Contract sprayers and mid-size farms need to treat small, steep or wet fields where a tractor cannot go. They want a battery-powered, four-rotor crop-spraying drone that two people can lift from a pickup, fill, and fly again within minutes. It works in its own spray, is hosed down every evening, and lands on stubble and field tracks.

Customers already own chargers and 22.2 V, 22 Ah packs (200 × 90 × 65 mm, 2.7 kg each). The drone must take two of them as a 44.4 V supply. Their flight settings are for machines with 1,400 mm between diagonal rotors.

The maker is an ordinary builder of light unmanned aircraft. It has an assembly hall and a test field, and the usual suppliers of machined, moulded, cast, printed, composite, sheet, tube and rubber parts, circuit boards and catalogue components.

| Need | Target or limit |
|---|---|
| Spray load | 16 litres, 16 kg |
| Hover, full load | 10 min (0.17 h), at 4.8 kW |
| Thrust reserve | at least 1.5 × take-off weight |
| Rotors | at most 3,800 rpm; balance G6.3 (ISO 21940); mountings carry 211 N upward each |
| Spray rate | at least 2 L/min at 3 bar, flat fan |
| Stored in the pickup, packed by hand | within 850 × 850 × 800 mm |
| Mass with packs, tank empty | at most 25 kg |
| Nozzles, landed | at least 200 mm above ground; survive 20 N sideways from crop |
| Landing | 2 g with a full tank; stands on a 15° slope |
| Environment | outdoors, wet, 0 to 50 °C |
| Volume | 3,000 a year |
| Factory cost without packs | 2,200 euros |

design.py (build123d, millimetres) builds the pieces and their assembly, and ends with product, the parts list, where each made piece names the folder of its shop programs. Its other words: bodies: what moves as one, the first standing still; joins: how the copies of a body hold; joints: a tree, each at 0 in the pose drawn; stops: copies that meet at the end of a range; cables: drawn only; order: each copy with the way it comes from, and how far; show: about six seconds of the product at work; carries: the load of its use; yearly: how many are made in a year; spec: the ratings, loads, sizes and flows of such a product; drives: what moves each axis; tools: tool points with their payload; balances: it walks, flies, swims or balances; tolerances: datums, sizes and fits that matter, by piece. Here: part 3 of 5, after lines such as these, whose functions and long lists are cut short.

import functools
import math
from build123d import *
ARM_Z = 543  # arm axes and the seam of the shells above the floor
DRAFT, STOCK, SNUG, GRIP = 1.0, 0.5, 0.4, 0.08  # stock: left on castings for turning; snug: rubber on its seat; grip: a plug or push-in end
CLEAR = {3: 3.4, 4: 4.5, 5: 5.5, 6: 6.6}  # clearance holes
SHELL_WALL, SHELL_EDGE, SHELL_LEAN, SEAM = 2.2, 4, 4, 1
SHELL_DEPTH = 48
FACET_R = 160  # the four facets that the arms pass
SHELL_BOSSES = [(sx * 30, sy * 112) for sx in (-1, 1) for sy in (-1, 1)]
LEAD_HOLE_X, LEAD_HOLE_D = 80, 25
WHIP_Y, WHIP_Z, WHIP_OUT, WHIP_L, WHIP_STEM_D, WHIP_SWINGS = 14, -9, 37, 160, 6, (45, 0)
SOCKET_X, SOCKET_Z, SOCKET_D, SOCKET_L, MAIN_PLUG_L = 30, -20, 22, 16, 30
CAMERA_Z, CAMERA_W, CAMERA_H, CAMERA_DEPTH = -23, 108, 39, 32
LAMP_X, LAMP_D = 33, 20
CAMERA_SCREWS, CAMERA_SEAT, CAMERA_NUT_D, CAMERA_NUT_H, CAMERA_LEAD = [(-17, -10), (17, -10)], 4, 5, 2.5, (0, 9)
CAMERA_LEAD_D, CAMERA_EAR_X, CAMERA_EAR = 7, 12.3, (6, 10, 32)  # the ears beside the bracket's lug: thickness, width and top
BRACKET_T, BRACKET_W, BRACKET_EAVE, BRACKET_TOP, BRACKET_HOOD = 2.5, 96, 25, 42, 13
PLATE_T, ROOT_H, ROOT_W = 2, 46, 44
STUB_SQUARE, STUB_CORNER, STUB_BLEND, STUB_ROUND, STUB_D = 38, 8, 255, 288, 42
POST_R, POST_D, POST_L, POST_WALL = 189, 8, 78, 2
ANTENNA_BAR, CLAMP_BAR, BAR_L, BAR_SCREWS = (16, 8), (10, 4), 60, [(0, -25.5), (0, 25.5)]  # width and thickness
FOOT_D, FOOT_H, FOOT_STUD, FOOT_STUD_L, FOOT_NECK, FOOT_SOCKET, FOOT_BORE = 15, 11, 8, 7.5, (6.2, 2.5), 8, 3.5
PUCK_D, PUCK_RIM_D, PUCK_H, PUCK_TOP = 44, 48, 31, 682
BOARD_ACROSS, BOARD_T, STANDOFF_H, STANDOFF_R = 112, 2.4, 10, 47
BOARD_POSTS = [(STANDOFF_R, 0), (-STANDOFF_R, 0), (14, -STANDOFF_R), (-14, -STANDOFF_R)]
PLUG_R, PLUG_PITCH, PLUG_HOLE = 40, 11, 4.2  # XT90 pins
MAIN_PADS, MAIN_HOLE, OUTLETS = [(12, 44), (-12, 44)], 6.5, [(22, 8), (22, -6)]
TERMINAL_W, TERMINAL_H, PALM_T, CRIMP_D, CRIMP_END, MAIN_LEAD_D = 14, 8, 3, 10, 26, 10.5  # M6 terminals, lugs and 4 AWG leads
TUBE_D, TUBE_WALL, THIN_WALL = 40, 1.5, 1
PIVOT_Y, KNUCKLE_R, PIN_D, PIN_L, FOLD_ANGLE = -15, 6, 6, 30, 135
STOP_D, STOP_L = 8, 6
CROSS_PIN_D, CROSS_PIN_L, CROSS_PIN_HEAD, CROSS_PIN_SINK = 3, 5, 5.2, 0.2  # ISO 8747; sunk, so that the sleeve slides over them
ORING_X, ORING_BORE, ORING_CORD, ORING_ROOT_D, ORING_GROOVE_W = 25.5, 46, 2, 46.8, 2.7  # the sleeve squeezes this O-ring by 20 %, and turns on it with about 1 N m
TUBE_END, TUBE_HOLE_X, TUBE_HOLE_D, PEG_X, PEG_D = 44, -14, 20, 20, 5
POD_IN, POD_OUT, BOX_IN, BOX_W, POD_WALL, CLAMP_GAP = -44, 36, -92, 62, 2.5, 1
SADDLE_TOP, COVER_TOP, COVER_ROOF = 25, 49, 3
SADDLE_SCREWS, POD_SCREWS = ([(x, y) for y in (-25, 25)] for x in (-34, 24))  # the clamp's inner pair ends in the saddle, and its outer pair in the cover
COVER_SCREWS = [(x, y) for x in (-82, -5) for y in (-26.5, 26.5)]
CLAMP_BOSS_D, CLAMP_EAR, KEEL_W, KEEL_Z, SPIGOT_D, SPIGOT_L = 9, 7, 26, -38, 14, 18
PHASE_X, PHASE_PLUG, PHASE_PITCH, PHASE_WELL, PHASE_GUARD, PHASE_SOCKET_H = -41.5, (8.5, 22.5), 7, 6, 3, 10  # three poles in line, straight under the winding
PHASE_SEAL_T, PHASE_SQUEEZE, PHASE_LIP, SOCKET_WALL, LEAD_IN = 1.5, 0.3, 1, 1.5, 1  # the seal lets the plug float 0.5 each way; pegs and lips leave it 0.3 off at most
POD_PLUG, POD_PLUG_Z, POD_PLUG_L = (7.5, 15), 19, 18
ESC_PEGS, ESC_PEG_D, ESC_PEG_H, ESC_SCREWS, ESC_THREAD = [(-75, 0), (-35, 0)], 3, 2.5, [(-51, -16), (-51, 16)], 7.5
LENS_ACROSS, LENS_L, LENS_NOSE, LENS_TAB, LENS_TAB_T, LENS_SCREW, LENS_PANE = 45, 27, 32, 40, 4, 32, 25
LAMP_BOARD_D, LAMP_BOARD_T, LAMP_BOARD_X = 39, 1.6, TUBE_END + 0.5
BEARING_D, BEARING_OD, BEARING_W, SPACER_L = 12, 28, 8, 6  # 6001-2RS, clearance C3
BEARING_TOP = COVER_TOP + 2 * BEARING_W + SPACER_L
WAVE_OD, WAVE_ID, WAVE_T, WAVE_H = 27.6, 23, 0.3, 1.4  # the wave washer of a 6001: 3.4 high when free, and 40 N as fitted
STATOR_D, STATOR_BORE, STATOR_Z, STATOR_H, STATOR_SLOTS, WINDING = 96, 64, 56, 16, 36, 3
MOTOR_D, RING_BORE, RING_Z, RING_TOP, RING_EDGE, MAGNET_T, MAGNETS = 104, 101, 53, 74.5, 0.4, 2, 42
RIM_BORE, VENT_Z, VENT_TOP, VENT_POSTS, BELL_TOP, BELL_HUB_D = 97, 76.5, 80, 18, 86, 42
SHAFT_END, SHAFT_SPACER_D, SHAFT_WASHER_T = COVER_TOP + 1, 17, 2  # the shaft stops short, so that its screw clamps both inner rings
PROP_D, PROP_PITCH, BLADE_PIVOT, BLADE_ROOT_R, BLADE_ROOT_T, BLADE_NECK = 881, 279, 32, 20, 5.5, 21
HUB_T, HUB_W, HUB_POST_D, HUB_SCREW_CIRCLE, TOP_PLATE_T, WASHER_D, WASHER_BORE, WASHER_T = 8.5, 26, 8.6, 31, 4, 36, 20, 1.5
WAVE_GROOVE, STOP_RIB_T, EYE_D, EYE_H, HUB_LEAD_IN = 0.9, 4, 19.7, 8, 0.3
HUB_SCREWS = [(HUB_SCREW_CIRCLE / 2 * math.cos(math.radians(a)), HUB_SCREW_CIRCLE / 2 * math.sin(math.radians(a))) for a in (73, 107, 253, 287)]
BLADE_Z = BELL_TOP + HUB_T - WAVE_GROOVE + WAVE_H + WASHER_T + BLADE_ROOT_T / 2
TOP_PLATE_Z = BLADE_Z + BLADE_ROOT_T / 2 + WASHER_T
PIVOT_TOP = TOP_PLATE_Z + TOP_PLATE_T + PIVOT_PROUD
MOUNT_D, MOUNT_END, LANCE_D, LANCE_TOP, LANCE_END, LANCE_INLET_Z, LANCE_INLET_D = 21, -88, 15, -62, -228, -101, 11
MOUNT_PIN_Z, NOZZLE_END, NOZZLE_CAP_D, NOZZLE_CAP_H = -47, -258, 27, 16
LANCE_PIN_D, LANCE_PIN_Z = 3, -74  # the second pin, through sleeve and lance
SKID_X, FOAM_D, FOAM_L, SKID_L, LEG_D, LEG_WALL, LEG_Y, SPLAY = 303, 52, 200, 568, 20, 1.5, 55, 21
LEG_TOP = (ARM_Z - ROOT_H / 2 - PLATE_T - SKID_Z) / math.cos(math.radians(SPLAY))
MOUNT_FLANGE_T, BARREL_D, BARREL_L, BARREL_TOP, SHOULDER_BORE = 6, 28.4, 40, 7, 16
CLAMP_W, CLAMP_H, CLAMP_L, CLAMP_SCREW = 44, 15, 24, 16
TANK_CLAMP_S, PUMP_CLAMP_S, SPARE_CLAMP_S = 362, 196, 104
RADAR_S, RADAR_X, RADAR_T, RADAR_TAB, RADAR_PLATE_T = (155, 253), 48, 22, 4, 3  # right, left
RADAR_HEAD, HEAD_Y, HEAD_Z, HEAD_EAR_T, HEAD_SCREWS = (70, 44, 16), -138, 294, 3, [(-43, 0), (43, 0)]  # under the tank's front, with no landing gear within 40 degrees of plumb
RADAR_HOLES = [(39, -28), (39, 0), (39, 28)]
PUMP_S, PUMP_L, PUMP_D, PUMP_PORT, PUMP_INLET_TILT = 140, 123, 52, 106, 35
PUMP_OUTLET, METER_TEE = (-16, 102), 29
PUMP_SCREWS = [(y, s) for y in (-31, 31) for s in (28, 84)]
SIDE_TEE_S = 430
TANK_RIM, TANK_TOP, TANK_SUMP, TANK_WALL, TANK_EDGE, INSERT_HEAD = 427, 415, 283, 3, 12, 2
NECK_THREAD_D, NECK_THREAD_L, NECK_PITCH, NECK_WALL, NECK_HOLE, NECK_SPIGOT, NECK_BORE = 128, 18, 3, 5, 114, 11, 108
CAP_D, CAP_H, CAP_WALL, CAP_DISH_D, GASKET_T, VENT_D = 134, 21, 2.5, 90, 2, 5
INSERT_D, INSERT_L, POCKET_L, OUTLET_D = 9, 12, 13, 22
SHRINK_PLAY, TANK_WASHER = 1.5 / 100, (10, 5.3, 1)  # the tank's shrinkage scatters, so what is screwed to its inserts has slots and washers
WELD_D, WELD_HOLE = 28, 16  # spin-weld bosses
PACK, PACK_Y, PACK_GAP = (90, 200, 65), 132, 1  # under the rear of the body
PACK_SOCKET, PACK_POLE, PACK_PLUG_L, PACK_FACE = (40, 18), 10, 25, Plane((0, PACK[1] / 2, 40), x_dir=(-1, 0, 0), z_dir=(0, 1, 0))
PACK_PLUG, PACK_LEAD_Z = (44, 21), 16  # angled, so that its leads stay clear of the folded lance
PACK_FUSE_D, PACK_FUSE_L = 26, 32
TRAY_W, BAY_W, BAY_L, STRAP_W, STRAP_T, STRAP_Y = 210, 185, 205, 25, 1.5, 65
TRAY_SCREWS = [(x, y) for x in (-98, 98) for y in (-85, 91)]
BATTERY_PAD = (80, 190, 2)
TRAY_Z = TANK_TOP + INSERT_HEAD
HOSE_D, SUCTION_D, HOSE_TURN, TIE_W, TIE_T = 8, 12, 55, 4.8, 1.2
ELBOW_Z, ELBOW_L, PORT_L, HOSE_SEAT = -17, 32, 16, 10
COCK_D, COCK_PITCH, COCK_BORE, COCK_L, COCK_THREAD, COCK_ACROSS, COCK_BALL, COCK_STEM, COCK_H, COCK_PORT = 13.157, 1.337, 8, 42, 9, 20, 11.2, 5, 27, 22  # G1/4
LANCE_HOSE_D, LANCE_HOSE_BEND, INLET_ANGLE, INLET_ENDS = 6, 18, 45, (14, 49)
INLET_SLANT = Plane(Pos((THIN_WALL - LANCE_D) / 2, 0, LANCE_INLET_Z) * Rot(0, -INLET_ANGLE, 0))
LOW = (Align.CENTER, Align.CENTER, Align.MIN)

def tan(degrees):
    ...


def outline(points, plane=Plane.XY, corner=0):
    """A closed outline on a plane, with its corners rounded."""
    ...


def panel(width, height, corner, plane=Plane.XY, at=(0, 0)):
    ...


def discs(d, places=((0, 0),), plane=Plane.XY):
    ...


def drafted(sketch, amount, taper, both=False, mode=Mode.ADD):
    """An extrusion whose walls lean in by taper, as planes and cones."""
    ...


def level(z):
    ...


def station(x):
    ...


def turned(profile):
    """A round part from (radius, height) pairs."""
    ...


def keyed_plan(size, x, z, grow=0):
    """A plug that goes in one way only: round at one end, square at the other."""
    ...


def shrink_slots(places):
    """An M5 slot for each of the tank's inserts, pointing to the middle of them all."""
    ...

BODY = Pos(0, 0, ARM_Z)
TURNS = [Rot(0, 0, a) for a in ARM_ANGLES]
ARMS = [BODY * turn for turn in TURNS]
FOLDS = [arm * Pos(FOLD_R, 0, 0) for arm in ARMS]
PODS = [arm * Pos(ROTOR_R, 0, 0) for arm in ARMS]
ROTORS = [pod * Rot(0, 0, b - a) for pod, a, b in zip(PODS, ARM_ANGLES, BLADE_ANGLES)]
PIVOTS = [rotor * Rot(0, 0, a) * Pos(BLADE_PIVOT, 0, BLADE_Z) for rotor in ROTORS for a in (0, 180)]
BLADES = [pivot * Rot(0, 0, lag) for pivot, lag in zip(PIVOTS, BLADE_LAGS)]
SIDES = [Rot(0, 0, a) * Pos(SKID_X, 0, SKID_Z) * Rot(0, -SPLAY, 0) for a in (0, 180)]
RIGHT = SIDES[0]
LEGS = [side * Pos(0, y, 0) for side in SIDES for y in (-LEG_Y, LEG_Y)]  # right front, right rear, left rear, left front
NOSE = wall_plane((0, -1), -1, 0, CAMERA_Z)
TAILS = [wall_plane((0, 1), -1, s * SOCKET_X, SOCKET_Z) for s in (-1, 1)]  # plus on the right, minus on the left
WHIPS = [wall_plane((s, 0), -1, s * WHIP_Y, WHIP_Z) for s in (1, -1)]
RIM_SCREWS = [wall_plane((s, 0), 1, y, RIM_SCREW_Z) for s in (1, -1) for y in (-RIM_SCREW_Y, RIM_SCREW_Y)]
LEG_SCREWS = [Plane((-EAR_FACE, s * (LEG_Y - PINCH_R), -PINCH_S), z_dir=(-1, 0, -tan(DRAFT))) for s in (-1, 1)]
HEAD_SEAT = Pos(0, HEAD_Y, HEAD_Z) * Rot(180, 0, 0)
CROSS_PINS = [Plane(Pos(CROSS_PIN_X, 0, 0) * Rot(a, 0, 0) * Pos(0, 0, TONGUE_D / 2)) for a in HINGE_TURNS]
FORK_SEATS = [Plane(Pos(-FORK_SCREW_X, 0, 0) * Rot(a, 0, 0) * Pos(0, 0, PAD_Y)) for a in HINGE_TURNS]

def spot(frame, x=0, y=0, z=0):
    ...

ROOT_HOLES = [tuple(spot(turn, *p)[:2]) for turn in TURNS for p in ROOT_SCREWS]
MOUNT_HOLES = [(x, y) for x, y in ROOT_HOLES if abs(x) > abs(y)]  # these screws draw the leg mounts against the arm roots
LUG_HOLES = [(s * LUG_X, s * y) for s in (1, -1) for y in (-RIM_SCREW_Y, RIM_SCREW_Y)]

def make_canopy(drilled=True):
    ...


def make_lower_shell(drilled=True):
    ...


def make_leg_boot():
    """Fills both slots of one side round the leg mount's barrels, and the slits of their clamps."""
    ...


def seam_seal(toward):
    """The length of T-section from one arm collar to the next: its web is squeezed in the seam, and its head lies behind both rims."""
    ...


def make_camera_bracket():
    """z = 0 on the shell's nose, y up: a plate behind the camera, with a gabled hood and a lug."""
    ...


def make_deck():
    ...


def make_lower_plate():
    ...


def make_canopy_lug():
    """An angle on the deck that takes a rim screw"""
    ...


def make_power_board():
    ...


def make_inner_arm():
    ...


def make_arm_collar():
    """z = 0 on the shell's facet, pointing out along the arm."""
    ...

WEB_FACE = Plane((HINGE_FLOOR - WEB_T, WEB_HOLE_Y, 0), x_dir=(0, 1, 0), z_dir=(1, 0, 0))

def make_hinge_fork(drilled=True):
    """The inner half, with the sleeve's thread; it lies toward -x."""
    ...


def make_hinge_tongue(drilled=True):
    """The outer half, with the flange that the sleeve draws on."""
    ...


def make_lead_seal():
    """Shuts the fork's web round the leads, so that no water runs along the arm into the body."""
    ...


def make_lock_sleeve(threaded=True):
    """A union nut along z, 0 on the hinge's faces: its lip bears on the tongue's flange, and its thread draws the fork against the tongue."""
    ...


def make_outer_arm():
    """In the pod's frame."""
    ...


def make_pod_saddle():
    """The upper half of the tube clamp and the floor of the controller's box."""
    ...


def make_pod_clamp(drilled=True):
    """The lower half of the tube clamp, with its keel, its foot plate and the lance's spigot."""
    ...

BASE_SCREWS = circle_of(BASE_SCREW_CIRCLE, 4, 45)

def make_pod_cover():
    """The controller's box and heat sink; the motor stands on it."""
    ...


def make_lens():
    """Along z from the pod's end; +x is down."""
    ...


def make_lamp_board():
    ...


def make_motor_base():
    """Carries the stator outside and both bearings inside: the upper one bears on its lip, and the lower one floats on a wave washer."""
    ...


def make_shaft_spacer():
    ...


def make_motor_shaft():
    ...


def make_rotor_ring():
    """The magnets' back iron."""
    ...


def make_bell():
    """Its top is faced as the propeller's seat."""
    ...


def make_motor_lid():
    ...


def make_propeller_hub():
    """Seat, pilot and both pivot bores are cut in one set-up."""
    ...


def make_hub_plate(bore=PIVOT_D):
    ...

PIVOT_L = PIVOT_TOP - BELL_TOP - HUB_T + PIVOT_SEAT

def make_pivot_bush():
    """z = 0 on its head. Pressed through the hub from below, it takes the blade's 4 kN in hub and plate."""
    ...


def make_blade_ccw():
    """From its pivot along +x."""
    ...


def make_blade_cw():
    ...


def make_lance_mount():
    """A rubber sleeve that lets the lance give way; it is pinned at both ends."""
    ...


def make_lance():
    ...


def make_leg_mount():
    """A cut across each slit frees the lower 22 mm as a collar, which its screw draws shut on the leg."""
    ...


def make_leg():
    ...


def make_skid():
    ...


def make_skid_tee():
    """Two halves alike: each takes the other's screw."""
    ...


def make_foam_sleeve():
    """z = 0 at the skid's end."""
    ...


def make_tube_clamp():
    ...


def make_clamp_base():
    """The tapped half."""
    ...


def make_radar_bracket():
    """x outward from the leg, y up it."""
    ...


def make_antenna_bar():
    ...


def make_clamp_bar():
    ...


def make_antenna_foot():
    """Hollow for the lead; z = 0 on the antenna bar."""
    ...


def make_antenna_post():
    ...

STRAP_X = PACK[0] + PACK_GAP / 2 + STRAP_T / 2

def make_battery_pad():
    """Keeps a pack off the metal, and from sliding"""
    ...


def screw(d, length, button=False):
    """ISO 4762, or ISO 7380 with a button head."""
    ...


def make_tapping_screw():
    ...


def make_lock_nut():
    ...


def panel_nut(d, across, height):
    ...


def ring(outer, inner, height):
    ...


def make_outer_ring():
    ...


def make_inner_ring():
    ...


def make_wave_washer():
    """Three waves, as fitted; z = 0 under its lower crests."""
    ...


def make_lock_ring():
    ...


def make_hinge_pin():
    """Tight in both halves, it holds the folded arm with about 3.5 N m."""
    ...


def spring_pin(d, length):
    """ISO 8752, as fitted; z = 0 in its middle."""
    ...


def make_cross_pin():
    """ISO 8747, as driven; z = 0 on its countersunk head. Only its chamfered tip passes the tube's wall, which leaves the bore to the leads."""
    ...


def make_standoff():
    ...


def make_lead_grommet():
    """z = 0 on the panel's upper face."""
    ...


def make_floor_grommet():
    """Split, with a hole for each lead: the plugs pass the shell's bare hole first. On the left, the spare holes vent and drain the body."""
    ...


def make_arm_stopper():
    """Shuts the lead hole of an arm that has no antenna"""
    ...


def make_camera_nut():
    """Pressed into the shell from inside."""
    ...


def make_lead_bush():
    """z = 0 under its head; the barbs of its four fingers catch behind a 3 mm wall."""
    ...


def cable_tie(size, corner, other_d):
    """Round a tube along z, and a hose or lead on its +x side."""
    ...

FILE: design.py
# ======== Units as sold
def make_stator():
    """Laminated, wound and varnished"""
    yoke, shoe = STATOR_BORE / 2 + 4, STATOR_D / 2 - 1.5
    with BuildPart() as stator:
        with BuildSketch(level(STATOR_Z)):
            Circle(STATOR_D / 2)
            with PolarLocations((yoke + STATOR_D / 2) / 2 + 0.5, STATOR_SLOTS, 5):
                Rectangle(STATOR_D / 2 - yoke + 1, 1.2, mode=Mode.SUBTRACT)
            Circle(STATOR_BORE / 2, mode=Mode.SUBTRACT)
        extrude(amount=STATOR_H)
        with Locations((0, 0, STATOR_Z + STATOR_H / 2)), PolarLocations((yoke + shoe) / 2, STATOR_SLOTS):
            Box(shoe - yoke - 1, 4.6, STATOR_H + 2 * WINDING)
    return stator.part


def make_magnets():
    with BuildPart() as magnets:
        with BuildSketch(level(STATOR_Z)):
            Circle(RING_BORE / 2 - 0.03)
            Circle(RING_BORE / 2 - MAGNET_T, mode=Mode.SUBTRACT)
            with PolarLocations(RING_BORE / 2 - MAGNET_T, MAGNETS):
                Rectangle(2.4, 1.4, mode=Mode.SUBTRACT)
        extrude(amount=STATOR_H)
    return magnets.part


ESC_Z = SADDLE_TOP + 4
ESC_TOP = ESC_Z + 1.6


def make_speed_controller():
    """Potted on a heat pad; six pairs of switches, two capacitors, the motor's socket above and the arm's below"""
    mouth, plug_end = ESC_TOP + PHASE_SOCKET_H, POD_PLUG_Z + POD_PLUG_L
    with BuildPart() as esc:
        extrude(panel(50, 39, 2, level(SADDLE_TOP), (-55, 0)), ESC_Z - SADDLE_TOP)
        extrude(panel(92, 40, 2, level(ESC_Z), (-36, 0)), ESC_TOP - ESC_Z)
        with Locations((-67, 0, ESC_TOP)), GridLocations(8, 10, 3, 4):
            Box(7, 7, 2.3, align=LOW)
        extrude(discs(10, [(y, ESC_TOP + 4.8) for y in (-14.5, 14.5)], station(-14)), 21)
        with Locations((-28, 13, ESC_TOP)):
            Box(9, 9, 1.4, align=LOW)
        extrude(keyed_plan(PHASE_PLUG, PHASE_X, ESC_TOP, SOCKET_WALL), PHASE_SOCKET_H)
        extrude(keyed_plan(PHASE_PLUG, PHASE_X, ESC_TOP + 1, -GRIP / 2), PHASE_SOCKET_H, mode=Mode.SUBTRACT)
        loft([keyed_plan(PHASE_PLUG, PHASE_X, mouth - 2 * LEAD_IN, -GRIP / 2), keyed_plan(PHASE_PLUG, PHASE_X, mouth, LEAD_IN)], mode=Mode.SUBTRACT)
        extrude(keyed_plan(POD_PLUG, TUBE_HOLE_X, ESC_TOP, SOCKET_WALL), plug_end + SOCKET_WALL - ESC_TOP)
        extrude(keyed_plan(POD_PLUG, TUBE_HOLE_X, plug_end, -GRIP / 2), ESC_Z - plug_end, mode=Mode.SUBTRACT)
        # a hole and a slot for the saddle's pegs
        extrude(discs(ESC_PEG_D + 0.2, ESC_PEGS[1:], level(SADDLE_TOP)), ESC_PEG_H + 0.5, mode=Mode.SUBTRACT)
        extrude(panel(ESC_PEG_D + 1.5, ESC_PEG_D + 0.2, 1.5, level(SADDLE_TOP), ESC_PEGS[0]), ESC_PEG_H + 0.5, mode=Mode.SUBTRACT)
        extrude(discs(CLEAR[3], ESC_SCREWS, level(SADDLE_TOP)), ESC_TOP - SADDLE_TOP, mode=Mode.SUBTRACT)
    return esc.part


def make_phase_plug():
    """The winding's leads end in its well, whose wall guards them up to the rotor's edge."""
    tip, top = ESC_TOP + 2, COVER_TOP + PHASE_GUARD
    with BuildPart() as plug:
        extrude(keyed_plan(PHASE_PLUG, PHASE_X, tip), top - tip)
        chamfer(plug.faces().sort_by(Axis.Z)[0].edges(), LEAD_IN)
        extrude(keyed_plan(PHASE_PLUG, PHASE_X, top, -1), -PHASE_GUARD - PHASE_WELL, mode=Mode.SUBTRACT)
    return plug.part


def make_phase_seal():
    """Moulded onto the plug, it holds it afloat in the cover's roof by a lip on each side"""
    under, lip = COVER_TOP - COVER_ROOF, PHASE_SEAL_T + PHASE_LIP
    with BuildPart() as seal:
        extrude(keyed_plan(PHASE_PLUG, PHASE_X, under, lip), -2)
        chamfer(seal.faces().sort_by(Axis.Z)[0].edges(), 1.3)
        extrude(keyed_plan(PHASE_PLUG, PHASE_X, under, PHASE_SEAL_T + PHASE_SQUEEZE), COVER_ROOF)
        extrude(keyed_plan(PHASE_PLUG, PHASE_X, COVER_TOP, lip), 1.2)
        extrude(keyed_plan(PHASE_PLUG, PHASE_X, COVER_TOP), 2 * COVER_ROOF, both=True, mode=Mode.SUBTRACT)
    return seal.part


def make_pod_plug():
    """The outer end of an arm's two power leads."""
    with BuildPart() as plug:
        extrude(keyed_plan(POD_PLUG, TUBE_HOLE_X, POD_PLUG_Z), POD_PLUG_L)
        chamfer(plug.faces().sort_by(Axis.Z)[-1].edges(), 0.6)
    return plug.part


def make_lance_inlet():
    """A push-in reducer; z = 0 where its thin hose leaves the lance."""
    thin, thick = (LANCE_HOSE_D - GRIP) / 2, HOSE_D / 2
    a, b = INLET_ENDS
    return turned([(thin, a), (5.5, a), (5.5, a + 2), (4, a + 2), (4, a + 3), (6, a + 3), (6, a + 12), (4.8, a + 14), (4.8, b - 16), (7, b - 14), (7, b - 4), (5, b - 4), (5, b - 2), (7, b - 2), (7, b),
                   (thick, b), (thick, b - 13), (2, b - 13), (2, a + HOSE_SEAT), (thin, a + HOSE_SEAT)])


def make_lance_hose():
    """From the nozzle up inside the lance and out through its side, so that the lance stays dry and free of pressure."""
    knee = LANCE_INLET_Z + INLET_SLANT.origin.X / tan(INLET_ANGLE)
    with BuildPart() as hose:
        with BuildLine():
            FilletPolyline((0, 0, LANCE_END - HOSE_SEAT), (0, 0, knee), INLET_SLANT.offset(INLET_ENDS[0] + HOSE_SEAT).origin, radius=LANCE_HOSE_BEND)
        with BuildSketch(level(LANCE_END - HOSE_SEAT)):
            Circle(LANCE_HOSE_D / 2)
            Circle(LANCE_HOSE_D / 2 - 1, mode=Mode.SUBTRACT)
        sweep()
    return hose.part


def make_nozzle_body():
    """With its filter and anti-drip diaphragm valve, which points inboard."""
    top, valve = LANCE_END + 17, LANCE_END - 22
    with BuildPart() as body:
        add(turned([(0, top), (10, top), (10, LANCE_END + 3), (12, LANCE_END + 2), (12, LANCE_END - 1), (9, LANCE_END - 2), (11, LANCE_END - 8), (11, NOZZLE_END + 4), (13, NOZZLE_END + 3), (13, NOZZLE_END), (9, NOZZLE_END), (9, NOZZLE_END - 9), (0, NOZZLE_END - 9)]))
        add(turned([(0, 0), (7.5, 0), (7.5, 16), (15, 18), (16, 21), (16, 30), (14, 33), (9, 34), (9, 38), (7, 40), (0, 40)]).moved(Pos(0, 0, valve) * Rot(0, -90, 0)))
        with Locations(Pos(-25.5, 0, valve) * Rot(0, -90, 0)), PolarLocations(16, 8):
            Box(3, 3, 8)
        with Locations((-11, 0, top - 6)):
            Box(8, 7, 9)
        extrude(discs(LANCE_D, plane=level(top)), LANCE_END - top, mode=Mode.SUBTRACT)
        extrude(discs(LANCE_HOSE_D - GRIP, plane=level(LANCE_END)), -HOSE_SEAT, mode=Mode.SUBTRACT)
        extrude(discs(4, plane=level(top)), NOZZLE_END - 9 - top, mode=Mode.SUBTRACT)
    return body.part


def make_nozzle_cap():
    r, end = NOZZLE_CAP_D / 2, NOZZLE_END - NOZZLE_CAP_H
    with BuildPart() as cap:
        add(turned([(9, NOZZLE_END), (r, NOZZLE_END), (r, NOZZLE_END - 8), (r - 4, end), (4.5, end), (4.5, NOZZLE_END - 11), (9, NOZZLE_END - 11)]))
        for s in (1, -1):
            extrude(outline([(s * 10, NOZZLE_END - 2), (s * (r + 2.5), NOZZLE_END - 5), (s * (r + 2.5), end - 1), (s * 10, end + 1)], Plane.XZ), 1, both=True)
    return cap.part


def make_nozzle_tip():
    top = NOZZLE_END - 9
    with BuildPart() as tip:
        add(turned([(3, top), (7.5, top), (7.5, top - 2), (4.45, top - 2), (4.45, top - 10), (2.5, top - 12.5), (0.5, top - 12.5), (0.5, top - 10), (3, top - 7)]))
        with Locations((0, 0, top - 12.5)):
            Box(0.9, 10, 2.4, mode=Mode.SUBTRACT)
    return tip.part


def make_skid_plug():
    r, ribs = LEG_D / 2, (LEG_D + SNUG) / 2 - LEG_WALL
    return turned([(0, 1.5), (r - 1.5, 1.5), (r, 0.7), (r, 0), (ribs, 0), (ribs, -12), (ribs - 1.5, -12), (ribs - 1.5, 0), (0, 0)])


def make_puck():
    """z = 0 on the post's top."""
    top = PUCK_TOP - (ARM_Z + ROOT_H / 2 + ANTENNA_BAR[1] + FOOT_H - FOOT_SOCKET + POST_L)
    foot, r, rim = top - PUCK_H, PUCK_D / 2, PUCK_RIM_D / 2
    with BuildPart() as puck:
        add(turned([(0, 0), (POST_D / 2 + 0.05, 0), (POST_D / 2 + 0.05, foot - 3), (7, foot - 3), (8, foot), (rim - 3, foot), (rim, foot + 3), (rim, foot + 8), (r + 0.5, foot + 10), (r, top), (0, top)]))
        fillet(puck.edges().sort_by(Axis.Z)[-1], 3.5)
    return puck.part


def make_whip_antenna():
    """z = 0 on the shell's side; the whip hangs from an elbow."""
    hang = Plane((0, 0, WHIP_OUT), z_dir=(0, -1, tan(SHELL_LEAN)))
    with BuildPart() as whip:
        add(turned([(0, -5.6), (WHIP_STEM_D / 2, -5.6), (WHIP_STEM_D / 2, 0), (5, 0), (5, 9), (4, 10), (4, 14), (5, 15), (5, WHIP_OUT - 2), (0, WHIP_OUT - 2)]))
        add(turned([(0, -6), (4, -6), (5.5, -4.5), (5.5, 40), (4.6, 42), (3.6, WHIP_L - 2), (2.5, WHIP_L), (0, WHIP_L)]).moved(hang.location))
    return whip.part


def make_camera():
    """z = 0 on its back."""
    with BuildPart() as camera:
        extrude(panel(CAMERA_W, CAMERA_H, 15), CAMERA_DEPTH)
        fillet(camera.faces().sort_by(Axis.Z)[-1].edges(), 2.5)
        front = level(CAMERA_DEPTH)
        extrude(panel(CAMERA_W - 10, CAMERA_H - 9, 12, front), -1, mode=Mode.SUBTRACT)
        extrude(discs(LAMP_D, [(-LAMP_X, 0), (LAMP_X, 0)], front), -8, mode=Mode.SUBTRACT)
        extrude(discs(17, plane=front), -4, mode=Mode.SUBTRACT)
        extrude(discs(11, plane=front.offset(-4)), 3.5)
        thick, wide, top = CAMERA_EAR
        for x in (-CAMERA_EAR_X, CAMERA_EAR_X):
            extrude(panel(top, wide, wide / 2 - 0.5, station(x), (top / 2, wide / 2 + 1)), thick / 2, both=True)
        extrude(discs(CLEAR[3], CAMERA_SCREWS), CAMERA_SEAT, mode=Mode.SUBTRACT)
        extrude(discs(6.5, CAMERA_SCREWS, front), CAMERA_SEAT - CAMERA_DEPTH, mode=Mode.SUBTRACT)
    return camera.part


def make_camera_lamp():
    r = LAMP_D / 2
    return turned([(0, -8), (r, -8), (r, 0), (r - 1.5, 0), (3, -4), (2, -2.5), (0, -2)])


def radar(width, height, screws, terrain=False):
    """In its bracket's frame, z toward the nose: a case beside the bracket, on a tab in front of it. On the left, y points down the leg."""
    x, y = RADAR_HOLES[-1]
    front, middle = level(RADAR_PLATE_T + RADAR_TAB), RADAR_X + width / 2
    with BuildPart() as box:
        extrude(panel(width, height, 4, front, (middle, 0)), -RADAR_T)
        fillet(box.faces().sort_by(Axis.Z)[0].edges(), 2)
        extrude(panel(22, max(height - 14, 2 * y + 14), 3, front, (x + 3, 0)), -RADAR_TAB)
        if terrain:  # two ribs that run out in pointed ears, and a socket bay in the top
            edge = RADAR_X + width
            for s in (1, -1):
                rib = [(RADAR_X + 3, -2.5), (edge, -2.5), (edge + 10, -1), (edge + 10, 1), (edge, 4), (edge, 2.5), (RADAR_X + 3, 2.5)]
                extrude(outline([(u, s * (height / 2 - 9 - v)) for u, v in rib], front.offset(2)), -8)
            extrude(panel(width - 14, 8, 3, Plane.XZ.offset(height / 2), (middle - 1, front.origin.Z - RADAR_T / 2)), -2.5, mode=Mode.SUBTRACT)
        else:  # a raised radome, and a lug on the top for the lead's socket
            drafted(panel(width - 1, height - 1, 3.5, front, (middle, 0)), 1.5, 60)
            extrude(panel(16, 14, 3, front.offset(-RADAR_TAB - RADAR_PLATE_T - 1), (RADAR_X - 1, height / 2 - 4)), -10)
        extrude(discs(CLEAR[4], screws, front), -RADAR_TAB, mode=Mode.SUBTRACT)
    return box.part


def make_radar_head():
    """The terrain radar's antenna."""
    width, length, height = RADAR_HEAD
    with BuildPart() as head:
        extrude(panel(width, length, 5), height)
        fillet(head.faces().sort_by(Axis.Z)[-1].edges(), 2.5)
        extrude(panel(2 * HEAD_SCREWS[1][0] + 14, 16, 6), HEAD_EAR_T)
        extrude(shrink_slots(HEAD_SCREWS), HEAD_EAR_T, mode=Mode.SUBTRACT)
    return head.part


def module(length, width, height, fan=False):
    """A cased board on foam tape, with its rows of sockets"""
    with BuildPart() as case:
        extrude(panel(width, length, 4), height)
        chamfer(case.faces().sort_by(Axis.Z)[-1].edges(), 1.5)
        with Locations((0, 0, 6)), GridLocations(width, length / 4, 2, 3):
            Box(3, length / 5.5, 5, mode=Mode.SUBTRACT)
        if fan:
            extrude(discs(36, plane=level(height)), -7, mode=Mode.SUBTRACT)
            extrude(discs(15, plane=level(height - 7)), 6)
            with Locations((0, 0, height - 4)), PolarLocations(12, 7):
                Box(10, 1, 5, rotation=(35, 0, 0))
    return case.part

def make_arm_socket():
    with BuildPart() as socket:
        extrude(outline([(-10.5, 0), (10.5, 0), (10.5, 7), (7.5, 10.5), (-10.5, 10.5)], station(-4)), 20)
        extrude(outline([(-9.5, 1), (9.5, 1), (9.5, 6.6), (7, 9.5), (-9.5, 9.5)], station(16)), -10, mode=Mode.SUBTRACT)
    return socket.part


def make_arm_plug():
    w = 9.5 + GRIP / 2
    with BuildPart() as plug:
        extrude(outline([(-w, 1), (w, 1), (w, 6.6), (7, 9.5), (-w, 9.5)], station(6)), 10)
        extrude(outline([(-10.5, 0.2), (10.5, 0.2), (10.5, 7), (7.5, 10.5), (-10.5, 10.5)], station(16)), 12)
    return plug.part


def make_main_socket():
    r = SOCKET_D / 2
    return turned([(0, -SOCKET_L), (r, -SOCKET_L), (r, 0), (r + 3, 0), (r + 3, 3), (r - 2, 3), (r - 2, -10), (0, -10)])


def make_main_plug():
    r = SOCKET_D / 2
    return turned([(0, -10), (r - 2, -10), (r - 2, 3), (r + 1, 3), (r + 1, MAIN_PLUG_L - 5), (r - 1, MAIN_PLUG_L), (0, MAIN_PLUG_L)])


def make_board_terminal():
    with BuildPart() as terminal:
        extrude(panel(TERMINAL_W, TERMINAL_W, 1), TERMINAL_H)
        extrude(discs(6), TERMINAL_H, mode=Mode.SUBTRACT)
    return terminal.part


def make_lead_lug():
    """z = 0 under its palm, the barrel toward +y"""
    with BuildPart() as lug:
        extrude(panel(TERMINAL_W, 21, 4, at=(0, 3.5)), PALM_T)
        extrude(discs(CRIMP_D, [(0, CRIMP_D / 2)], Plane.XZ.offset(-CRIMP_END)), 15)
        extrude(discs(6.4), PALM_T, mode=Mode.SUBTRACT)
    return lug.part


def make_battery():
    """With its socket at the rear end"""
    with BuildPart() as pack:
        Box(*PACK, align=LOW)
        fillet(pack.edges(), 5)
        extrude(panel(*PACK_SOCKET, 4, PACK_FACE), -10, mode=Mode.SUBTRACT)
    return pack.part


def make_pack_plug():
    """z = 0 on the pack's end"""
    w, h = PACK_SOCKET
    with BuildPart() as plug:
        extrude(panel(w + GRIP, h, 4), -10)
        extrude(panel(*PACK_PLUG, 5), PACK_PLUG_L)
    return plug.part


def make_pack_fuse():
    """In the lead between the packs; x = 0 on the side of the right pack's plug"""
    with BuildPart() as fuse:
        extrude(discs(PACK_FUSE_D, plane=Plane.YZ), PACK_FUSE_L)
    return fuse.part


def make_battery_strap():
    """Round both packs and under their plate; z = 0 under the plate."""
    high = PLATE_T + BATTERY_PAD[2] + PACK[2]
    with BuildPart() as strap:
        with BuildSketch(Plane.XZ):
            with Locations((0, high / 2)):
                RectangleRounded(2 * STRAP_X + STRAP_T, high + 2 * STRAP_T, STRAP_T + 0.5)
                Rectangle(2 * STRAP_X - STRAP_T, high, mode=Mode.SUBTRACT)
        extrude(amount=STRAP_W / 2, both=True)
    return strap.part


def make_tank_insert():
    """Melted into a blind boss; z = 0 on the skin where it stands proud. What is screwed on bears on its end, not on the plastic."""
    r = INSERT_D / 2
    return turned([(0, -INSERT_L), (r, -INSERT_L), (r, INSERT_HEAD), (2.5, INSERT_HEAD), (2.5, 1.5 - INSERT_L), (0, 1.5 - INSERT_L)])


def make_weld_boss():
    """Spun into the tank's wall until its flange is fused all round."""
    r, seat, end = WELD_HOLE / 2, INSERT_D / 2, -INSERT_L - TANK_WALL
    return turned([(0, end), (r - 1, end), (r, -TANK_WALL), (r, 0), (WELD_D / 2, 0), (WELD_D / 2, INSERT_HEAD), (seat, INSERT_HEAD), (seat, -INSERT_L), (0, -INSERT_L)])


def make_strainer():
    """z = 0 on the ledge in the neck."""
    r = NECK_BORE / 2
    with BuildPart() as basket:
        add(turned([(0, -55), (r - 12, -55), (r - 0.5, -4), (r - 0.5, 0), (r + 4, 0), (r + 4, 1.2), (r - 1.7, 1.2), (r - 1.7, -4), (r - 13, -53.8), (0, -53.8)]))
        with Locations((0, 0, -55)), GridLocations(7, 1, 7, 1):
            Box(1.5, 56, 4, mode=Mode.SUBTRACT)
    return basket.part


def make_cap_vent():
    """z = 0 on the cap's dish."""
    r = (VENT_D + SNUG) / 2
    return turned([(1.25, 1.6), (2.8, 1.3), (4, 0), (r, 0), (r, -CAP_WALL), (r + 0.8, -CAP_WALL), (r - 0.6, -CAP_WALL - 4), (1.25, -CAP_WALL - 4)])


def make_outlet_bush():
    """z = 0 on the sump's underside."""
    r = OUTLET_D / 2
    return turned([(7, -3), (r + 5, -3), (r + 5, 0), (r, 0), (r, TANK_WALL), (r + 1.5, TANK_WALL), (r, TANK_WALL + 2), (7, TANK_WALL + 2)])


def make_outlet_elbow():
    """Its barbed stem squeezes the bush by 15%."""
    bore, seat, lip, stem = (SUCTION_D - GRIP) / 2, ELBOW_L - HOSE_SEAT, TANK_WALL + 2, 7.6
    with BuildPart() as elbow:
        add(turned([(0, lip + 2), (7, lip + 2), (stem + 0.8, lip), (stem, lip), (stem, -3), (10, -3), (10, -26), (8, -28), (0, -28)]))
        add(turned([(0, 0), (8.5, 0), (8.5, 14), (10, 16), (10, 28), (7.5, 28), (7.5, 30), (10, 30), (10, ELBOW_L), (bore, ELBOW_L), (bore, seat), (0, seat)]).moved(Pos(0, 0, ELBOW_Z) * Rot(0, 90, 0)))
        extrude(discs(COCK_ACROSS - 1, [(0, ELBOW_Z)], Plane.XZ), -COCK_PORT)
        extrude(discs(COCK_D, [(0, ELBOW_Z)], Plane.XZ.offset(-COCK_PORT)), COCK_THREAD + 1, mode=Mode.SUBTRACT)
        extrude(discs(COCK_BORE, [(0, ELBOW_Z)], Plane.XZ), -COCK_PORT, mode=Mode.SUBTRACT)
        extrude(discs(9, plane=level(lip + 2)), ELBOW_Z - lip - 6.5, mode=Mode.SUBTRACT)
        extrude(discs(8.6, [(0, ELBOW_Z)], Plane.YZ), ELBOW_L, mode=Mode.SUBTRACT)
    return elbow.part


def make_drain_cock():
    """Along x, with the ball at 0 and the male thread toward -x"""
    end, neck = COCK_L / 2, 0.62 * COCK_H
    with BuildPart() as cock:
        extrude(discs(COCK_ACROSS - 1, plane=station(COCK_THREAD - end)), COCK_L - COCK_THREAD - 1)
        for x, length in ((end, -COCK_THREAD - 2), (COCK_THREAD - end, 5)):
            with BuildSketch(station(x)):
                RegularPolygon(COCK_ACROSS / 2, 6, major_radius=False)
            extrude(amount=length)
        extrude(discs(COCK_D, plane=station(-end)), COCK_THREAD)
        extrude(discs(COCK_STEM + 5), neck)
        extrude(discs(COCK_BORE, plane=station(-end)), COCK_L, mode=Mode.SUBTRACT)
        extrude(discs(COCK_D, plane=station(end)), -COCK_THREAD, mode=Mode.SUBTRACT)
        Sphere(COCK_BALL / 2 + 0.15, mode=Mode.SUBTRACT)
        extrude(discs(COCK_STEM + 0.2), COCK_H, mode=Mode.SUBTRACT)
    return cock.part


def make_drain_handle():
    """Ball, stem and T handle, open along x"""
    low = 0.62 * COCK_H + 0.3
    with BuildPart() as handle:
        Sphere(COCK_BALL / 2)
        extrude(discs(COCK_STEM), low)
        extrude(discs(COCK_BORE, plane=Plane.YZ), COCK_BALL, both=True, mode=Mode.SUBTRACT)
        with BuildSketch(level(low)):
            Circle(COCK_STEM / 2 + 2.5)
            SlotOverall(24, 5.5)
        extrude(amount=COCK_H - low)
    return handle.part


PUMP_AXIS = -PUMP_D / 2  # in the pump plate's frame the pump lies under z = 0
PUMP_SHAFT = Plane((0, 0, PUMP_AXIS), z_dir=(0, 1, 0))
PUMP_INLET = Plane((0, PUMP_PORT, -PUMP_D), z_dir=(0, tan(PUMP_INLET_TILT), -1))


def make_pump():
    """Motor, crank case and valve head on a foot; the outlet points outboard, the inlet inboard."""
    with BuildPart() as pump:
        extrude(discs(PUMP_D - 2, plane=PUMP_SHAFT.offset(4)), 66)
        with Locations((0, 2, PUMP_AXIS)):
            Box(PUMP_D - 4, 4, PUMP_D - 4)
        extrude(panel(PUMP_D + 2, 20, 4, at=(0, 80)), -PUMP_D + 1)
        extrude(panel(PUMP_D + 6, PUMP_L - 92, 6, level(-1), (0, (PUMP_L + 92) / 2)), -PUMP_D + 1)
        extrude(panel(PUMP_D - 6, 6, 2, level(-4), (0, 91)), -PUMP_D + 8)
        for s in sorted({s for _, s in PUMP_SCREWS}):
            extrude(panel(76, 12, 3, at=(0, s)), -7)
        extrude(discs(16, [PUMP_OUTLET], level(-1)), 9)
        extrude(discs(17, plane=PUMP_INLET.offset(-7)), PORT_L + 7)
        extrude(discs(10, [PUMP_OUTLET], level(8)), -8, mode=Mode.SUBTRACT)
        extrude(discs(SUCTION_D - GRIP, plane=PUMP_INLET.offset(PORT_L)), -HOSE_SEAT, mode=Mode.SUBTRACT)
        extrude(discs(8.6, plane=PUMP_INLET.offset(PORT_L)), -PORT_L - 6, mode=Mode.SUBTRACT)
        extrude(discs(6.5, [PUMP_OUTLET]), PUMP_AXIS, mode=Mode.SUBTRACT)
        extrude(panel(44, 16, 6, level(PUMP_AXIS), (0, PUMP_PORT - 1)), 4 + PUMP_AXIS, mode=Mode.SUBTRACT)  # the valve chamber
        extrude(discs(4, PUMP_SCREWS), -7, mode=Mode.SUBTRACT)
        for d, start, length in ((8.1, 0, 89), (30.6, 16, 44), (26, 72, 14)):  # the rotor's room
            extrude(discs(d, plane=PUMP_SHAFT.offset(start)), length, mode=Mode.SUBTRACT)
    return pump.part


def make_pump_rotor():
    """Shaft, magnet drum and the eccentric that rocks the diaphragm"""
    with BuildPart() as rotor:
        extrude(discs(8, plane=PUMP_SHAFT.offset(0.5)), 88.4)
        extrude(discs(30, plane=PUMP_SHAFT.offset(16.5)), 43)
        extrude(discs(21, [(1.5, 0)], PUMP_SHAFT.offset(75)), 8)
    return rotor.part


def make_suction_hose():
    """In the product's frame, from the sump's elbow to the pump"""
    elbow, port = Pos(ELBOW_L, 0, TANK_SUMP + ELBOW_Z), PUMP * PUMP_INLET.offset(PORT_L).location
    with BuildPart() as hose:
        with BuildLine():
            start = Line(*(Vector(spot(elbow, x=x)) for x in (-HOSE_SEAT, 2)))
            end = Line(*(Vector(spot(port, z=z)) for z in (2, -HOSE_SEAT)))
            Spline(start @ 1, end @ 0, tangents=(start % 1, end % 0))
        with BuildSketch(Plane(start @ 0, z_dir=start % 0)):
            Circle(SUCTION_D / 2)
            Circle(SUCTION_D / 2 - 1.5, mode=Mode.SUBTRACT)
        sweep()
    return hose.part


def make_flow_meter():
    """On the pump's outlet, along z; it ends in the tee for both sides."""
    with BuildPart() as meter:
        add(turned([(0, -8), (5, -8), (5, 0), (8, 0), (8, 4), (9, 5), (9, 17), (7, 19), (7, METER_TEE + 2), (0, METER_TEE + 2)]))
        extrude(discs(15, [(0, METER_TEE)], Plane.XZ), 19, both=True)
        extrude(discs(HOSE_D, [(0, METER_TEE)], Plane.XZ), 19, both=True, mode=Mode.SUBTRACT)
        extrude(discs(6, plane=level(-8)), METER_TEE + 8, mode=Mode.SUBTRACT)
    return meter.part


TEE_D = 14
SIDE_TEE_X = LEG_D / 2 + TEE_D / 2 + 0.3


def make_side_tee():
    """A push-in Y along z: one hose below, two above."""
    with BuildPart() as tee:
        extrude(discs(TEE_D + 0.6, plane=level(-16)), 28)
        with BuildSketch(level(10)):
            SlotOverall(2 * TEE_D, TEE_D, rotation=90)
        extrude(amount=22)
        extrude(discs(HOSE_D, plane=level(-16)), 30, mode=Mode.SUBTRACT)
        extrude(discs(HOSE_D, [(0, -TEE_D / 2), (0, TEE_D / 2)], level(32)), -19, mode=Mode.SUBTRACT)
    return tee.part


# ======== Where the small parts sit
FLIP, ALONG_X, ALONG_Y = Rot(180, 0, 0), Rot(0, 90, 0), Rot(-90, 0, 0)
DECK_Z, PLATE_Z = ARM_Z + ROOT_H / 2 + PLATE_T, ARM_Z - ROOT_H / 2 - PLATE_T  # the frame's outer faces
BOARD_Z = PLATE_Z + PLATE_T + STANDOFF_H
BARS = [arm * Pos(POST_R, 0, 0) for arm in ARMS]
FEET = [p * Pos(0, 0, ROOT_H / 2 + ANTENNA_BAR[1]) for p in BARS[:2]]
LEAD_LUGS = [Pos(*p, BOARD_Z + BOARD_T + TERMINAL_H) for p in MAIN_PADS]
COCK = Plane((0, COCK_PORT + COCK_L / 2 - COCK_THREAD, TANK_SUMP + ELBOW_Z), x_dir=(0, 1, 0), z_dir=(0, 0, -1)).location
FORK_PADS = [p * seat.location for p in FOLDS for seat in FORK_SEATS]
STOP_PAD = FORK_PADS.pop(3)  # on the front right arm, toward its fold
PLUGS = [Pos(0, 0, BOARD_Z + BOARD_T) * turn * Pos(PLUG_R, 0, 0) for turn in TURNS]
CAMERA = BODY * NOSE.offset(BRACKET_T).location
INLETS = [pod * INLET_SLANT.location for pod in PODS]
# on each arm: in the tongue and the saddle
LEAD_BUSHES = [p for fold, pod in zip(FOLDS, PODS) for p in (fold * WEB_FACE.location * FLIP, pod * Pos(TUBE_HOLE_X, 0, SADDLE_TOP))]
SKID_ENDS = [side * Rot(s * 90, 0, 0) * Pos(0, 0, SKID_L / 2) for side in SIDES for s in (1, -1)]
TEES = [leg * Rot(0, 0, a) * Plane.YZ.location for leg in LEGS for a in (0, 180)]
TANK_CLAMPS = [leg * Pos(0, 0, TANK_CLAMP_S) for leg in LEGS]
PUMP_CLAMPS = [leg * Pos(0, 0, PUMP_CLAMP_S) for leg in LEGS[:2]]
PUMP = RIGHT * Pos(CLAMP_H, 0, PUMP_S) * Plane.YZ.location
METER = PUMP * Pos(*PUMP_OUTLET, 8)
# on the front legs, with +x toward the nose
FRONT_CLAMPS = [LEGS[0] * Pos(0, 0, RADAR_S[0]) * Rot(0, 0, -90), *(LEGS[3] * Pos(0, 0, s) * Rot(0, 0, 90) for s in (RADAR_S[1], SPARE_CLAMP_S))]
RADARS = [p * Plane((CLAMP_H, 0, 0), x_dir=(0, s, 0), z_dir=(1, 0, 0)).location for p, s in zip(FRONT_CLAMPS, (1, -1))]
PACKS = [Pos(s * (PACK[0] + PACK_GAP) / 2, PACK_Y, TRAY_Z + PLATE_T) for s in (1, -1)]
TRAY_SEATS, HEAD_EARS = [Pos(x, PACK_Y + y, TRAY_Z + PLATE_T) for x, y in TRAY_SCREWS], [HEAD_SEAT * Pos(*p, HEAD_EAR_T) for p in HEAD_SCREWS]
PACK_PLUGS = [p * Pos(0, 0, BATTERY_PAD[2]) * PACK_FACE.location for p in PACKS]
SIDE_TEES = [leg * Pos(SIDE_TEE_X, 0, SIDE_TEE_S) for leg in LEGS[1:3]]
MODULES = {"Flight controller": ((0, 0), (76, 54, 18)), "Bus hub": ((0, -76), (44, 60, 14)), "Radio": ((0, 84), (66, 52, 26, True)), "Power module": ((108, 0), (44, 30, 14))}


if __name__ == "__main__":
    canopy, lower_shell, inner_arm, collar, lug = make_canopy(), make_lower_shell(), make_inner_arm(), make_arm_collar(), make_canopy_lug()
    fork, tongue, sleeve, outer_arm = make_hinge_fork(), make_hinge_tongue(), make_lock_sleeve(), make_outer_arm()
    saddle, pod_clamp, cover, lens, lamp_board = make_pod_saddle(), make_pod_clamp(), make_pod_cover(), make_lens(), make_lamp_board()
    base, phase_plug, shaft, rotor_ring, bell, lid = make_motor_base(), make_phase_plug(), make_motor_shaft(), make_rotor_ring(), make_bell(), make_motor_lid()
    phase_seal, pod_plug = make_phase_seal(), make_pod_plug()
    stator, magnets, esc, shaft_spacer, lance_hose, pack_plug = make_stator(), make_magnets(), make_speed_controller(), make_shaft_spacer(), make_lance_hose(), make_pack_plug()
    hub, hub_plate, blade_ccw, blade_cw, pivot_bush = make_propeller_hub(), make_hub_plate(), make_blade_ccw(), make_blade_cw(), make_pivot_bush()
    lance_mount, lance, inlet, nozzle_body, nozzle_cap, nozzle_tip = make_lance_mount(), make_lance(), make_lance_inlet(), make_nozzle_body(), make_nozzle_cap(), make_nozzle_tip()
    leg_mount, leg, skid, skid_tee, foam, skid_plug = make_leg_mount(), make_leg(), make_skid(), make_skid_tee(), make_foam_sleeve(), make_skid_plug()
    clamp, clamp_base, radar_bracket, foot, post, puck, whip = make_tube_clamp(), make_clamp_base(), make_radar_bracket(), make_antenna_foot(), make_antenna_post(), make_puck(), make_whip_antenna()
    insert, battery, battery_pad, side_tee, lamp = make_tank_insert(), make_battery(), make_battery_pad(), make_side_tee(), make_camera_lamp()
    arm_socket, arm_plug, standoff, tapping = make_arm_socket(), make_arm_plug(), make_standoff(), make_tapping_screw()
    m3x6, m3x10, m3x12, m4x8, m4x16, m4x30, m4x40, m4x55 = screw(3, 6), screw(3, 10), screw(3, 12), screw(4, 8), screw(4, 16), screw(4, 30), screw(4, 40), screw(4, 55)
    m5x12, m5x20, m5x30, m5x40, m6x10, m6x12 = screw(5, 12), screw(5, 20), screw(5, 30), screw(5, 40), screw(6, 10), screw(6, 12)
    button3x6, button4x10, button4x12, button5x12, nut4 = screw(3, 6, True), screw(4, 10, True), screw(4, 12, True), screw(5, 12, True), make_lock_nut()
    wave_washer, pivot_washer, lock_ring, lead_seal, floor_grommet, leg_boot = make_wave_washer(), ring(18, 6.4, 1.6), make_lock_ring(), make_lead_seal(), make_floor_grommet(), make_leg_boot()
    main_socket, socket_nut, main_plug, terminal, lead_lug, side_seal = make_main_socket(), panel_nut(SOCKET_D, 26, 4), make_main_plug(), make_board_terminal(), make_lead_lug(), seam_seal((1, 0))
    antenna_bar, clamp_bar, arm_stopper, camera_nut, weld_boss = make_antenna_bar(), make_clamp_bar(), make_arm_stopper(), make_camera_nut(), make_weld_boss()
    outer_ring, inner_ring, blade_washer, shaft_washer = make_outer_ring(), make_inner_ring(), ring(WASHER_D, WASHER_BORE, WASHER_T), ring(15, 5.3, SHAFT_WASHER_T)
    hinge_pin, cross_pin, lance_pin = make_hinge_pin(), make_cross_pin(), spring_pin(LANCE_PIN_D, 20)
    lead_bush, lead_grommet, lead_sleeve = make_lead_bush(), make_lead_grommet(), ring(FOOT_BORE + GRIP, 2.5, 14)
    arm_tie, stub_tie, root_tie = cable_tie(TUBE_D, TUBE_D / 2, HOSE_D), cable_tie(STUB_D, STUB_D / 2, HOSE_D), cable_tie(STUB_SQUARE + 0.6, STUB_CORNER, HOSE_D)
    leg_tie, tee_tie, radar_tie = cable_tie(LEG_D, LEG_D / 2, 5), cable_tie(LEG_D, LEG_D / 2, TEE_D), cable_tie(LEG_D, LEG_D / 2, 6)
    antenna_nut, tank_washer = panel_nut(WHIP_STEM_D, 8, 2.5), ring(*TANK_WASHER)
    bearing_levels = (COVER_TOP, BEARING_TOP - BEARING_W)
    assembly = Compound(children=[
        BODY * canopy,  # Canopy-1
        BODY * lower_shell,  # Lower shell-1
        BODY * seam_seal((0, -1)),  # Nose seal-1
        BODY * seam_seal((0, 1)),  # Tail seal-1
        *[BODY * Rot(0, 0, a) * side_seal for a in (0, 180)],  # Side seal
        *[BODY * Rot(0, 0, a) * leg_boot for a in (0, 180)],  # Leg boot
        Pos(0, 0, DECK_Z - PLATE_T) * make_deck(),  # Deck-1
        Pos(0, 0, PLATE_Z) * make_lower_plate(),  # Lower plate-1
        *[arm * inner_arm for arm in ARMS],  # Inner arm
        *[arm * station(FACET_R).location * collar for arm in ARMS],  # Arm collar
        *[Pos(*p, DECK_Z) * m5x12 for p in ROOT_HOLES],  # Deck screw, thread lock
        *[Pos(*p, PLATE_Z) * FLIP * m5x12 for p in ROOT_HOLES if p not in MOUNT_HOLES],  # Root screw, thread lock
        *[Pos(*p, PLATE_Z + PLATE_T) * tapping for p in SHELL_BOSSES],  # Shell screw
        *[Pos(x, y, DECK_Z) * Rot(0, 0, 0 if x > 0 else 180) * lug for x, y in LUG_HOLES],  # Canopy lug
        *[Pos(*p, DECK_Z - PLATE_T) * FLIP * m3x6 for p in LUG_HOLES],  # Lug screw, thread lock
        *[BODY * p.location * button3x6 for p in RIM_SCREWS],  # Rim screw, nylon patch
        *[Pos(x, 0, PLATE_Z + PLATE_T) * lead_grommet for x in (LEAD_HOLE_X, -LEAD_HOLE_X)],  # Lead grommet
        *[Pos(x, 0, ARM_Z - SHELL_DEPTH + SHELL_WALL) * floor_grommet for x in (LEAD_HOLE_X, -LEAD_HOLE_X)],  # Floor grommet
        Pos(0, 0, BOARD_Z) * make_power_board(),  # Power board-1
        *[Pos(*p, PLATE_Z + PLATE_T) * standoff for p in BOARD_POSTS],  # Standoff
        *[Pos(*p, PLATE_Z) * FLIP * m3x6 for p in BOARD_POSTS],  # Standoff screw, thread lock
        *[Pos(*p, BOARD_Z + BOARD_T) * m3x6 for p in BOARD_POSTS],  # Board screw, thread lock
        *[p * arm_socket for p in PLUGS],  # Arm socket
        *[p * arm_plug for p in PLUGS],  # Arm plug
        *[p * Pos(0, 0, -TERMINAL_H) * terminal for p in LEAD_LUGS],  # Board terminal
        *[p * lead_lug for p in LEAD_LUGS],  # Lead lug
        *[p * Pos(0, 0, PALM_T) * m6x10 for p in LEAD_LUGS],  # Terminal screw, thread lock
        *[BODY * p.location * main_socket for p in TAILS],  # Main socket
        *[BODY * p.offset(-SHELL_WALL).location * FLIP * socket_nut for p in TAILS],  # Socket nut
        *[BODY * p.location * main_plug for p in TAILS],  # Main plug
        Pos(*MODULES["Flight controller"][0], DECK_Z) * module(*MODULES["Flight controller"][1]),  # Flight controller-1
        Pos(*MODULES["Bus hub"][0], DECK_Z) * module(*MODULES["Bus hub"][1]),  # Bus hub-1
        Pos(*MODULES["Radio"][0], DECK_Z) * module(*MODULES["Radio"][1]),  # Radio-1
        Pos(*MODULES["Power module"][0], DECK_Z) * module(*MODULES["Power module"][1]),  # Power module-1
        BODY * NOSE.location * make_camera_bracket(),  # Camera bracket-1
        CAMERA * make_camera(),  # Camera-1
        *[CAMERA * Pos(x, 0, CAMERA_DEPTH) * lamp for x in (-LAMP_X, LAMP_X)],  # Camera lamp
        *[CAMERA * Pos(*p, CAMERA_SEAT) * m3x12 for p in CAMERA_SCREWS],  # Camera screw, nylon patch
        *[CAMERA * Pos(*p, -BRACKET_T) * camera_nut for p in CAMERA_SCREWS],  # Camera nut
        *[BODY * p.location * Rot(0, 0, swing) * whip for p, swing in zip(WHIPS, WHIP_SWINGS)],  # Whip antenna
        *[BODY * p.offset(-SHELL_WALL).location * FLIP * antenna_nut for p in WHIPS],  # Antenna nut
        *[p * Pos(0, 0, ROOT_H / 2) * antenna_bar for p in BARS[:2]],  # Antenna bar
        *[p * FLIP * Pos(0, 0, ROOT_H / 2) * clamp_bar for p in BARS[:2]],  # Clamp bar
        *[p * FLIP * Pos(*q, ROOT_H / 2 + CLAMP_BAR[1]) * m4x55 for p in BARS[:2] for q in BAR_SCREWS],  # Bar screw, thread lock
        *[p * Pos(0, 0, ROOT_H / 2) * arm_stopper for p in BARS[2:]],  # Arm stopper
        *[p * foot for p in FEET],  # Antenna foot
        *[p * Pos(0, 0, -ANTENNA_BAR[1] - 5) * lead_sleeve for p in FEET],  # Lead sleeve
        *[p * Pos(0, 0, FOOT_H - FOOT_SOCKET) * post for p in FEET],  # Antenna post
        *[p * Pos(0, 0, FOOT_H - FOOT_SOCKET + POST_L) * puck for p in FEET],  # Satellite antenna
        *[p * fork for p in FOLDS],  # Hinge fork
        *[p * button4x10 for p in FORK_PADS],  # Fork screw, thread lock
        STOP_PAD * ring(STOP_D, 4.2, STOP_L),  # Stop spacer-1
        STOP_PAD * Pos(0, 0, STOP_L) * screw(4, 16, True),  # Stop screw, thread lock-1
        *[p * Pos(-2 * WEB_FACE.origin.X, 0, 0) * WEB_FACE.location * lead_seal for p in FOLDS],  # Lead seal
        *[p * Pos(0, PIVOT_Y, 0) * hinge_pin for p in FOLDS],  # Hinge pin
        *[p * tongue for p in FOLDS],  # Hinge tongue
        *[p * seat.offset(-CROSS_PIN_SINK).location * cross_pin for p in FOLDS for seat in CROSS_PINS],  # Cross pin
        *[p * Pos(ORING_X, 0, 0) * ALONG_X * lock_ring for p in FOLDS],  # Lock ring
        *[p * ALONG_X * sleeve for p in FOLDS],  # Lock sleeve
        *[p * outer_arm for p in PODS],  # Outer arm
        *[p * saddle for p in PODS],  # Pod saddle
        *[p * pod_clamp for p in PODS],  # Pod clamp
        *[p * cover for p in PODS],  # Pod cover
        *[p * Pos(*q, -CLAMP_GAP / 2 - CLAMP_EAR) * FLIP * m4x40 for p in PODS for q in POD_SCREWS],  # Pod screw, thread lock
        *[p * Pos(*q, -CLAMP_GAP / 2 - CLAMP_EAR) * FLIP * m4x16 for p in PODS for q in SADDLE_SCREWS],  # Saddle screw, thread lock
        *[p * Pos(*q, SADDLE_TOP - POD_WALL) * FLIP * m3x10 for p in PODS for q in COVER_SCREWS],  # Cover screw, thread lock
        *[p * esc for p in PODS],  # Speed controller
        *[p * Pos(*q, ESC_TOP) * m3x12 for p in PODS for q in ESC_SCREWS],  # Controller screw, thread lock
        *[p * phase_plug for p in PODS],  # Phase plug
        *[p * phase_seal for p in PODS],  # Phase seal
        *[p * pod_plug for p in PODS],  # Pod plug
        *[p * lead_bush for p in LEAD_BUSHES],  # Lead bush
        *[p * Pos(POD_OUT, 0, 0) * ALONG_X * lens for p in PODS],  # Lens
        *[p * Pos(POD_OUT + LENS_TAB_T, 0, -LENS_SCREW) * ALONG_X * m3x10 for p in PODS],  # Lens screw, nylon patch
        *[p * Pos(LAMP_BOARD_X, 0, 0) * ALONG_X * lamp_board for p in PODS],  # Lamp board
        *[p * base for p in PODS],  # Motor base
        *[p * Pos(*q, COVER_TOP - COVER_ROOF) * FLIP * button4x12 for p in PODS for q in BASE_SCREWS],  # Motor screw, thread lock
        *[p * stator for p in PODS],  # Stator
        *[p * Pos(0, 0, z) * outer_ring for p in PODS for z in bearing_levels],  # Bearing outer ring
        *[p * Pos(0, 0, z) * inner_ring for p in PODS for z in bearing_levels],  # Bearing inner ring
        *[p * Pos(0, 0, COVER_TOP - WAVE_H) * wave_washer for p in PODS],  # Bearing spring
        *[p * Pos(0, 0, COVER_TOP + BEARING_W) * shaft_spacer for p in ROTORS],  # Shaft spacer
        *[p * shaft for p in ROTORS],  # Motor shaft
        *[p * Pos(0, 0, COVER_TOP) * FLIP * shaft_washer for p in ROTORS],  # Shaft washer
        *[p * Pos(0, 0, COVER_TOP - SHAFT_WASHER_T) * FLIP * button5x12 for p in ROTORS],  # Shaft screw, thread lock
        *[p * bell for p in ROTORS],  # Bell
        *[p * rotor_ring for p in ROTORS],  # Rotor ring
        *[p * magnets for p in ROTORS],  # Magnets
        *[p * lid for p in ROTORS],  # Motor lid
        *[p * Pos(0, 0, BELL_TOP) * hub for p in ROTORS],  # Propeller hub
        *[p * Pos(0, 0, TOP_PLATE_Z) * hub_plate for p in ROTORS],  # Hub plate
        *[p * Pos(*q, TOP_PLATE_Z + TOP_PLATE_T) * m4x30 for p in ROTORS for q in HUB_SCREWS],  # Hub screw, thread lock

        *[p * Pos(0, 0, PIVOT_TOP - PIVOT_L - BLADE_Z) * pivot_bush for p in PIVOTS],  # Pivot bush
        *[p * Pos(0, 0, BELL_TOP + HUB_T - WAVE_GROOVE - BLADE_Z) * wave_washer for p in PIVOTS],  # Blade spring
        *[p * Pos(0, 0, PIVOT_TOP - BLADE_Z) * pivot_washer for p in PIVOTS],  # Pivot washer
        *[p * Pos(0, 0, PIVOT_TOP + 1.6 - BLADE_Z) * m6x12 for p in PIVOTS],  # Blade screw, thread lock
        *[p * turn * Pos(0, 0, BLADE_ROOT_T / 2) * blade_washer for p in PIVOTS for turn in (Location(), FLIP)],  # Blade washer
        *[p * blade_ccw for p in BLADES[0:2] + BLADES[4:6]],  # Blade CCW
        *[p * blade_cw for p in BLADES[2:4] + BLADES[6:8]],  # Blade CW
        *[p * lance_mount for p in PODS],  # Lance mount
        *[p * Pos(0, 0, z) * ALONG_Y * lance_pin for p in PODS for z in (MOUNT_PIN_Z, LANCE_PIN_Z)],  # Lance pin
        *[p * lance for p in PODS],  # Lance
        *[p * lance_hose for p in PODS],  # Lance hose
        *[p * inlet for p in INLETS],  # Lance inlet
        *[p * nozzle_body for p in PODS],  # Nozzle body
        *[p * nozzle_cap for p in PODS],  # Nozzle cap
        *[p * nozzle_tip for p in PODS],  # Nozzle tip
        *[side * Pos(0, 0, LEG_TOP) * leg_mount for side in SIDES],  # Leg mount
        *[Pos(*p, PLATE_Z - MOUNT_FLANGE_T) * FLIP * m5x20 for p in MOUNT_HOLES],  # Mount screw, thread lock
        *[p * leg for p in LEGS],  # Leg
        *[side * Pos(0, 0, LEG_TOP) * p.location * m4x16 for side in SIDES for p in LEG_SCREWS],  # Leg screw, thread lock
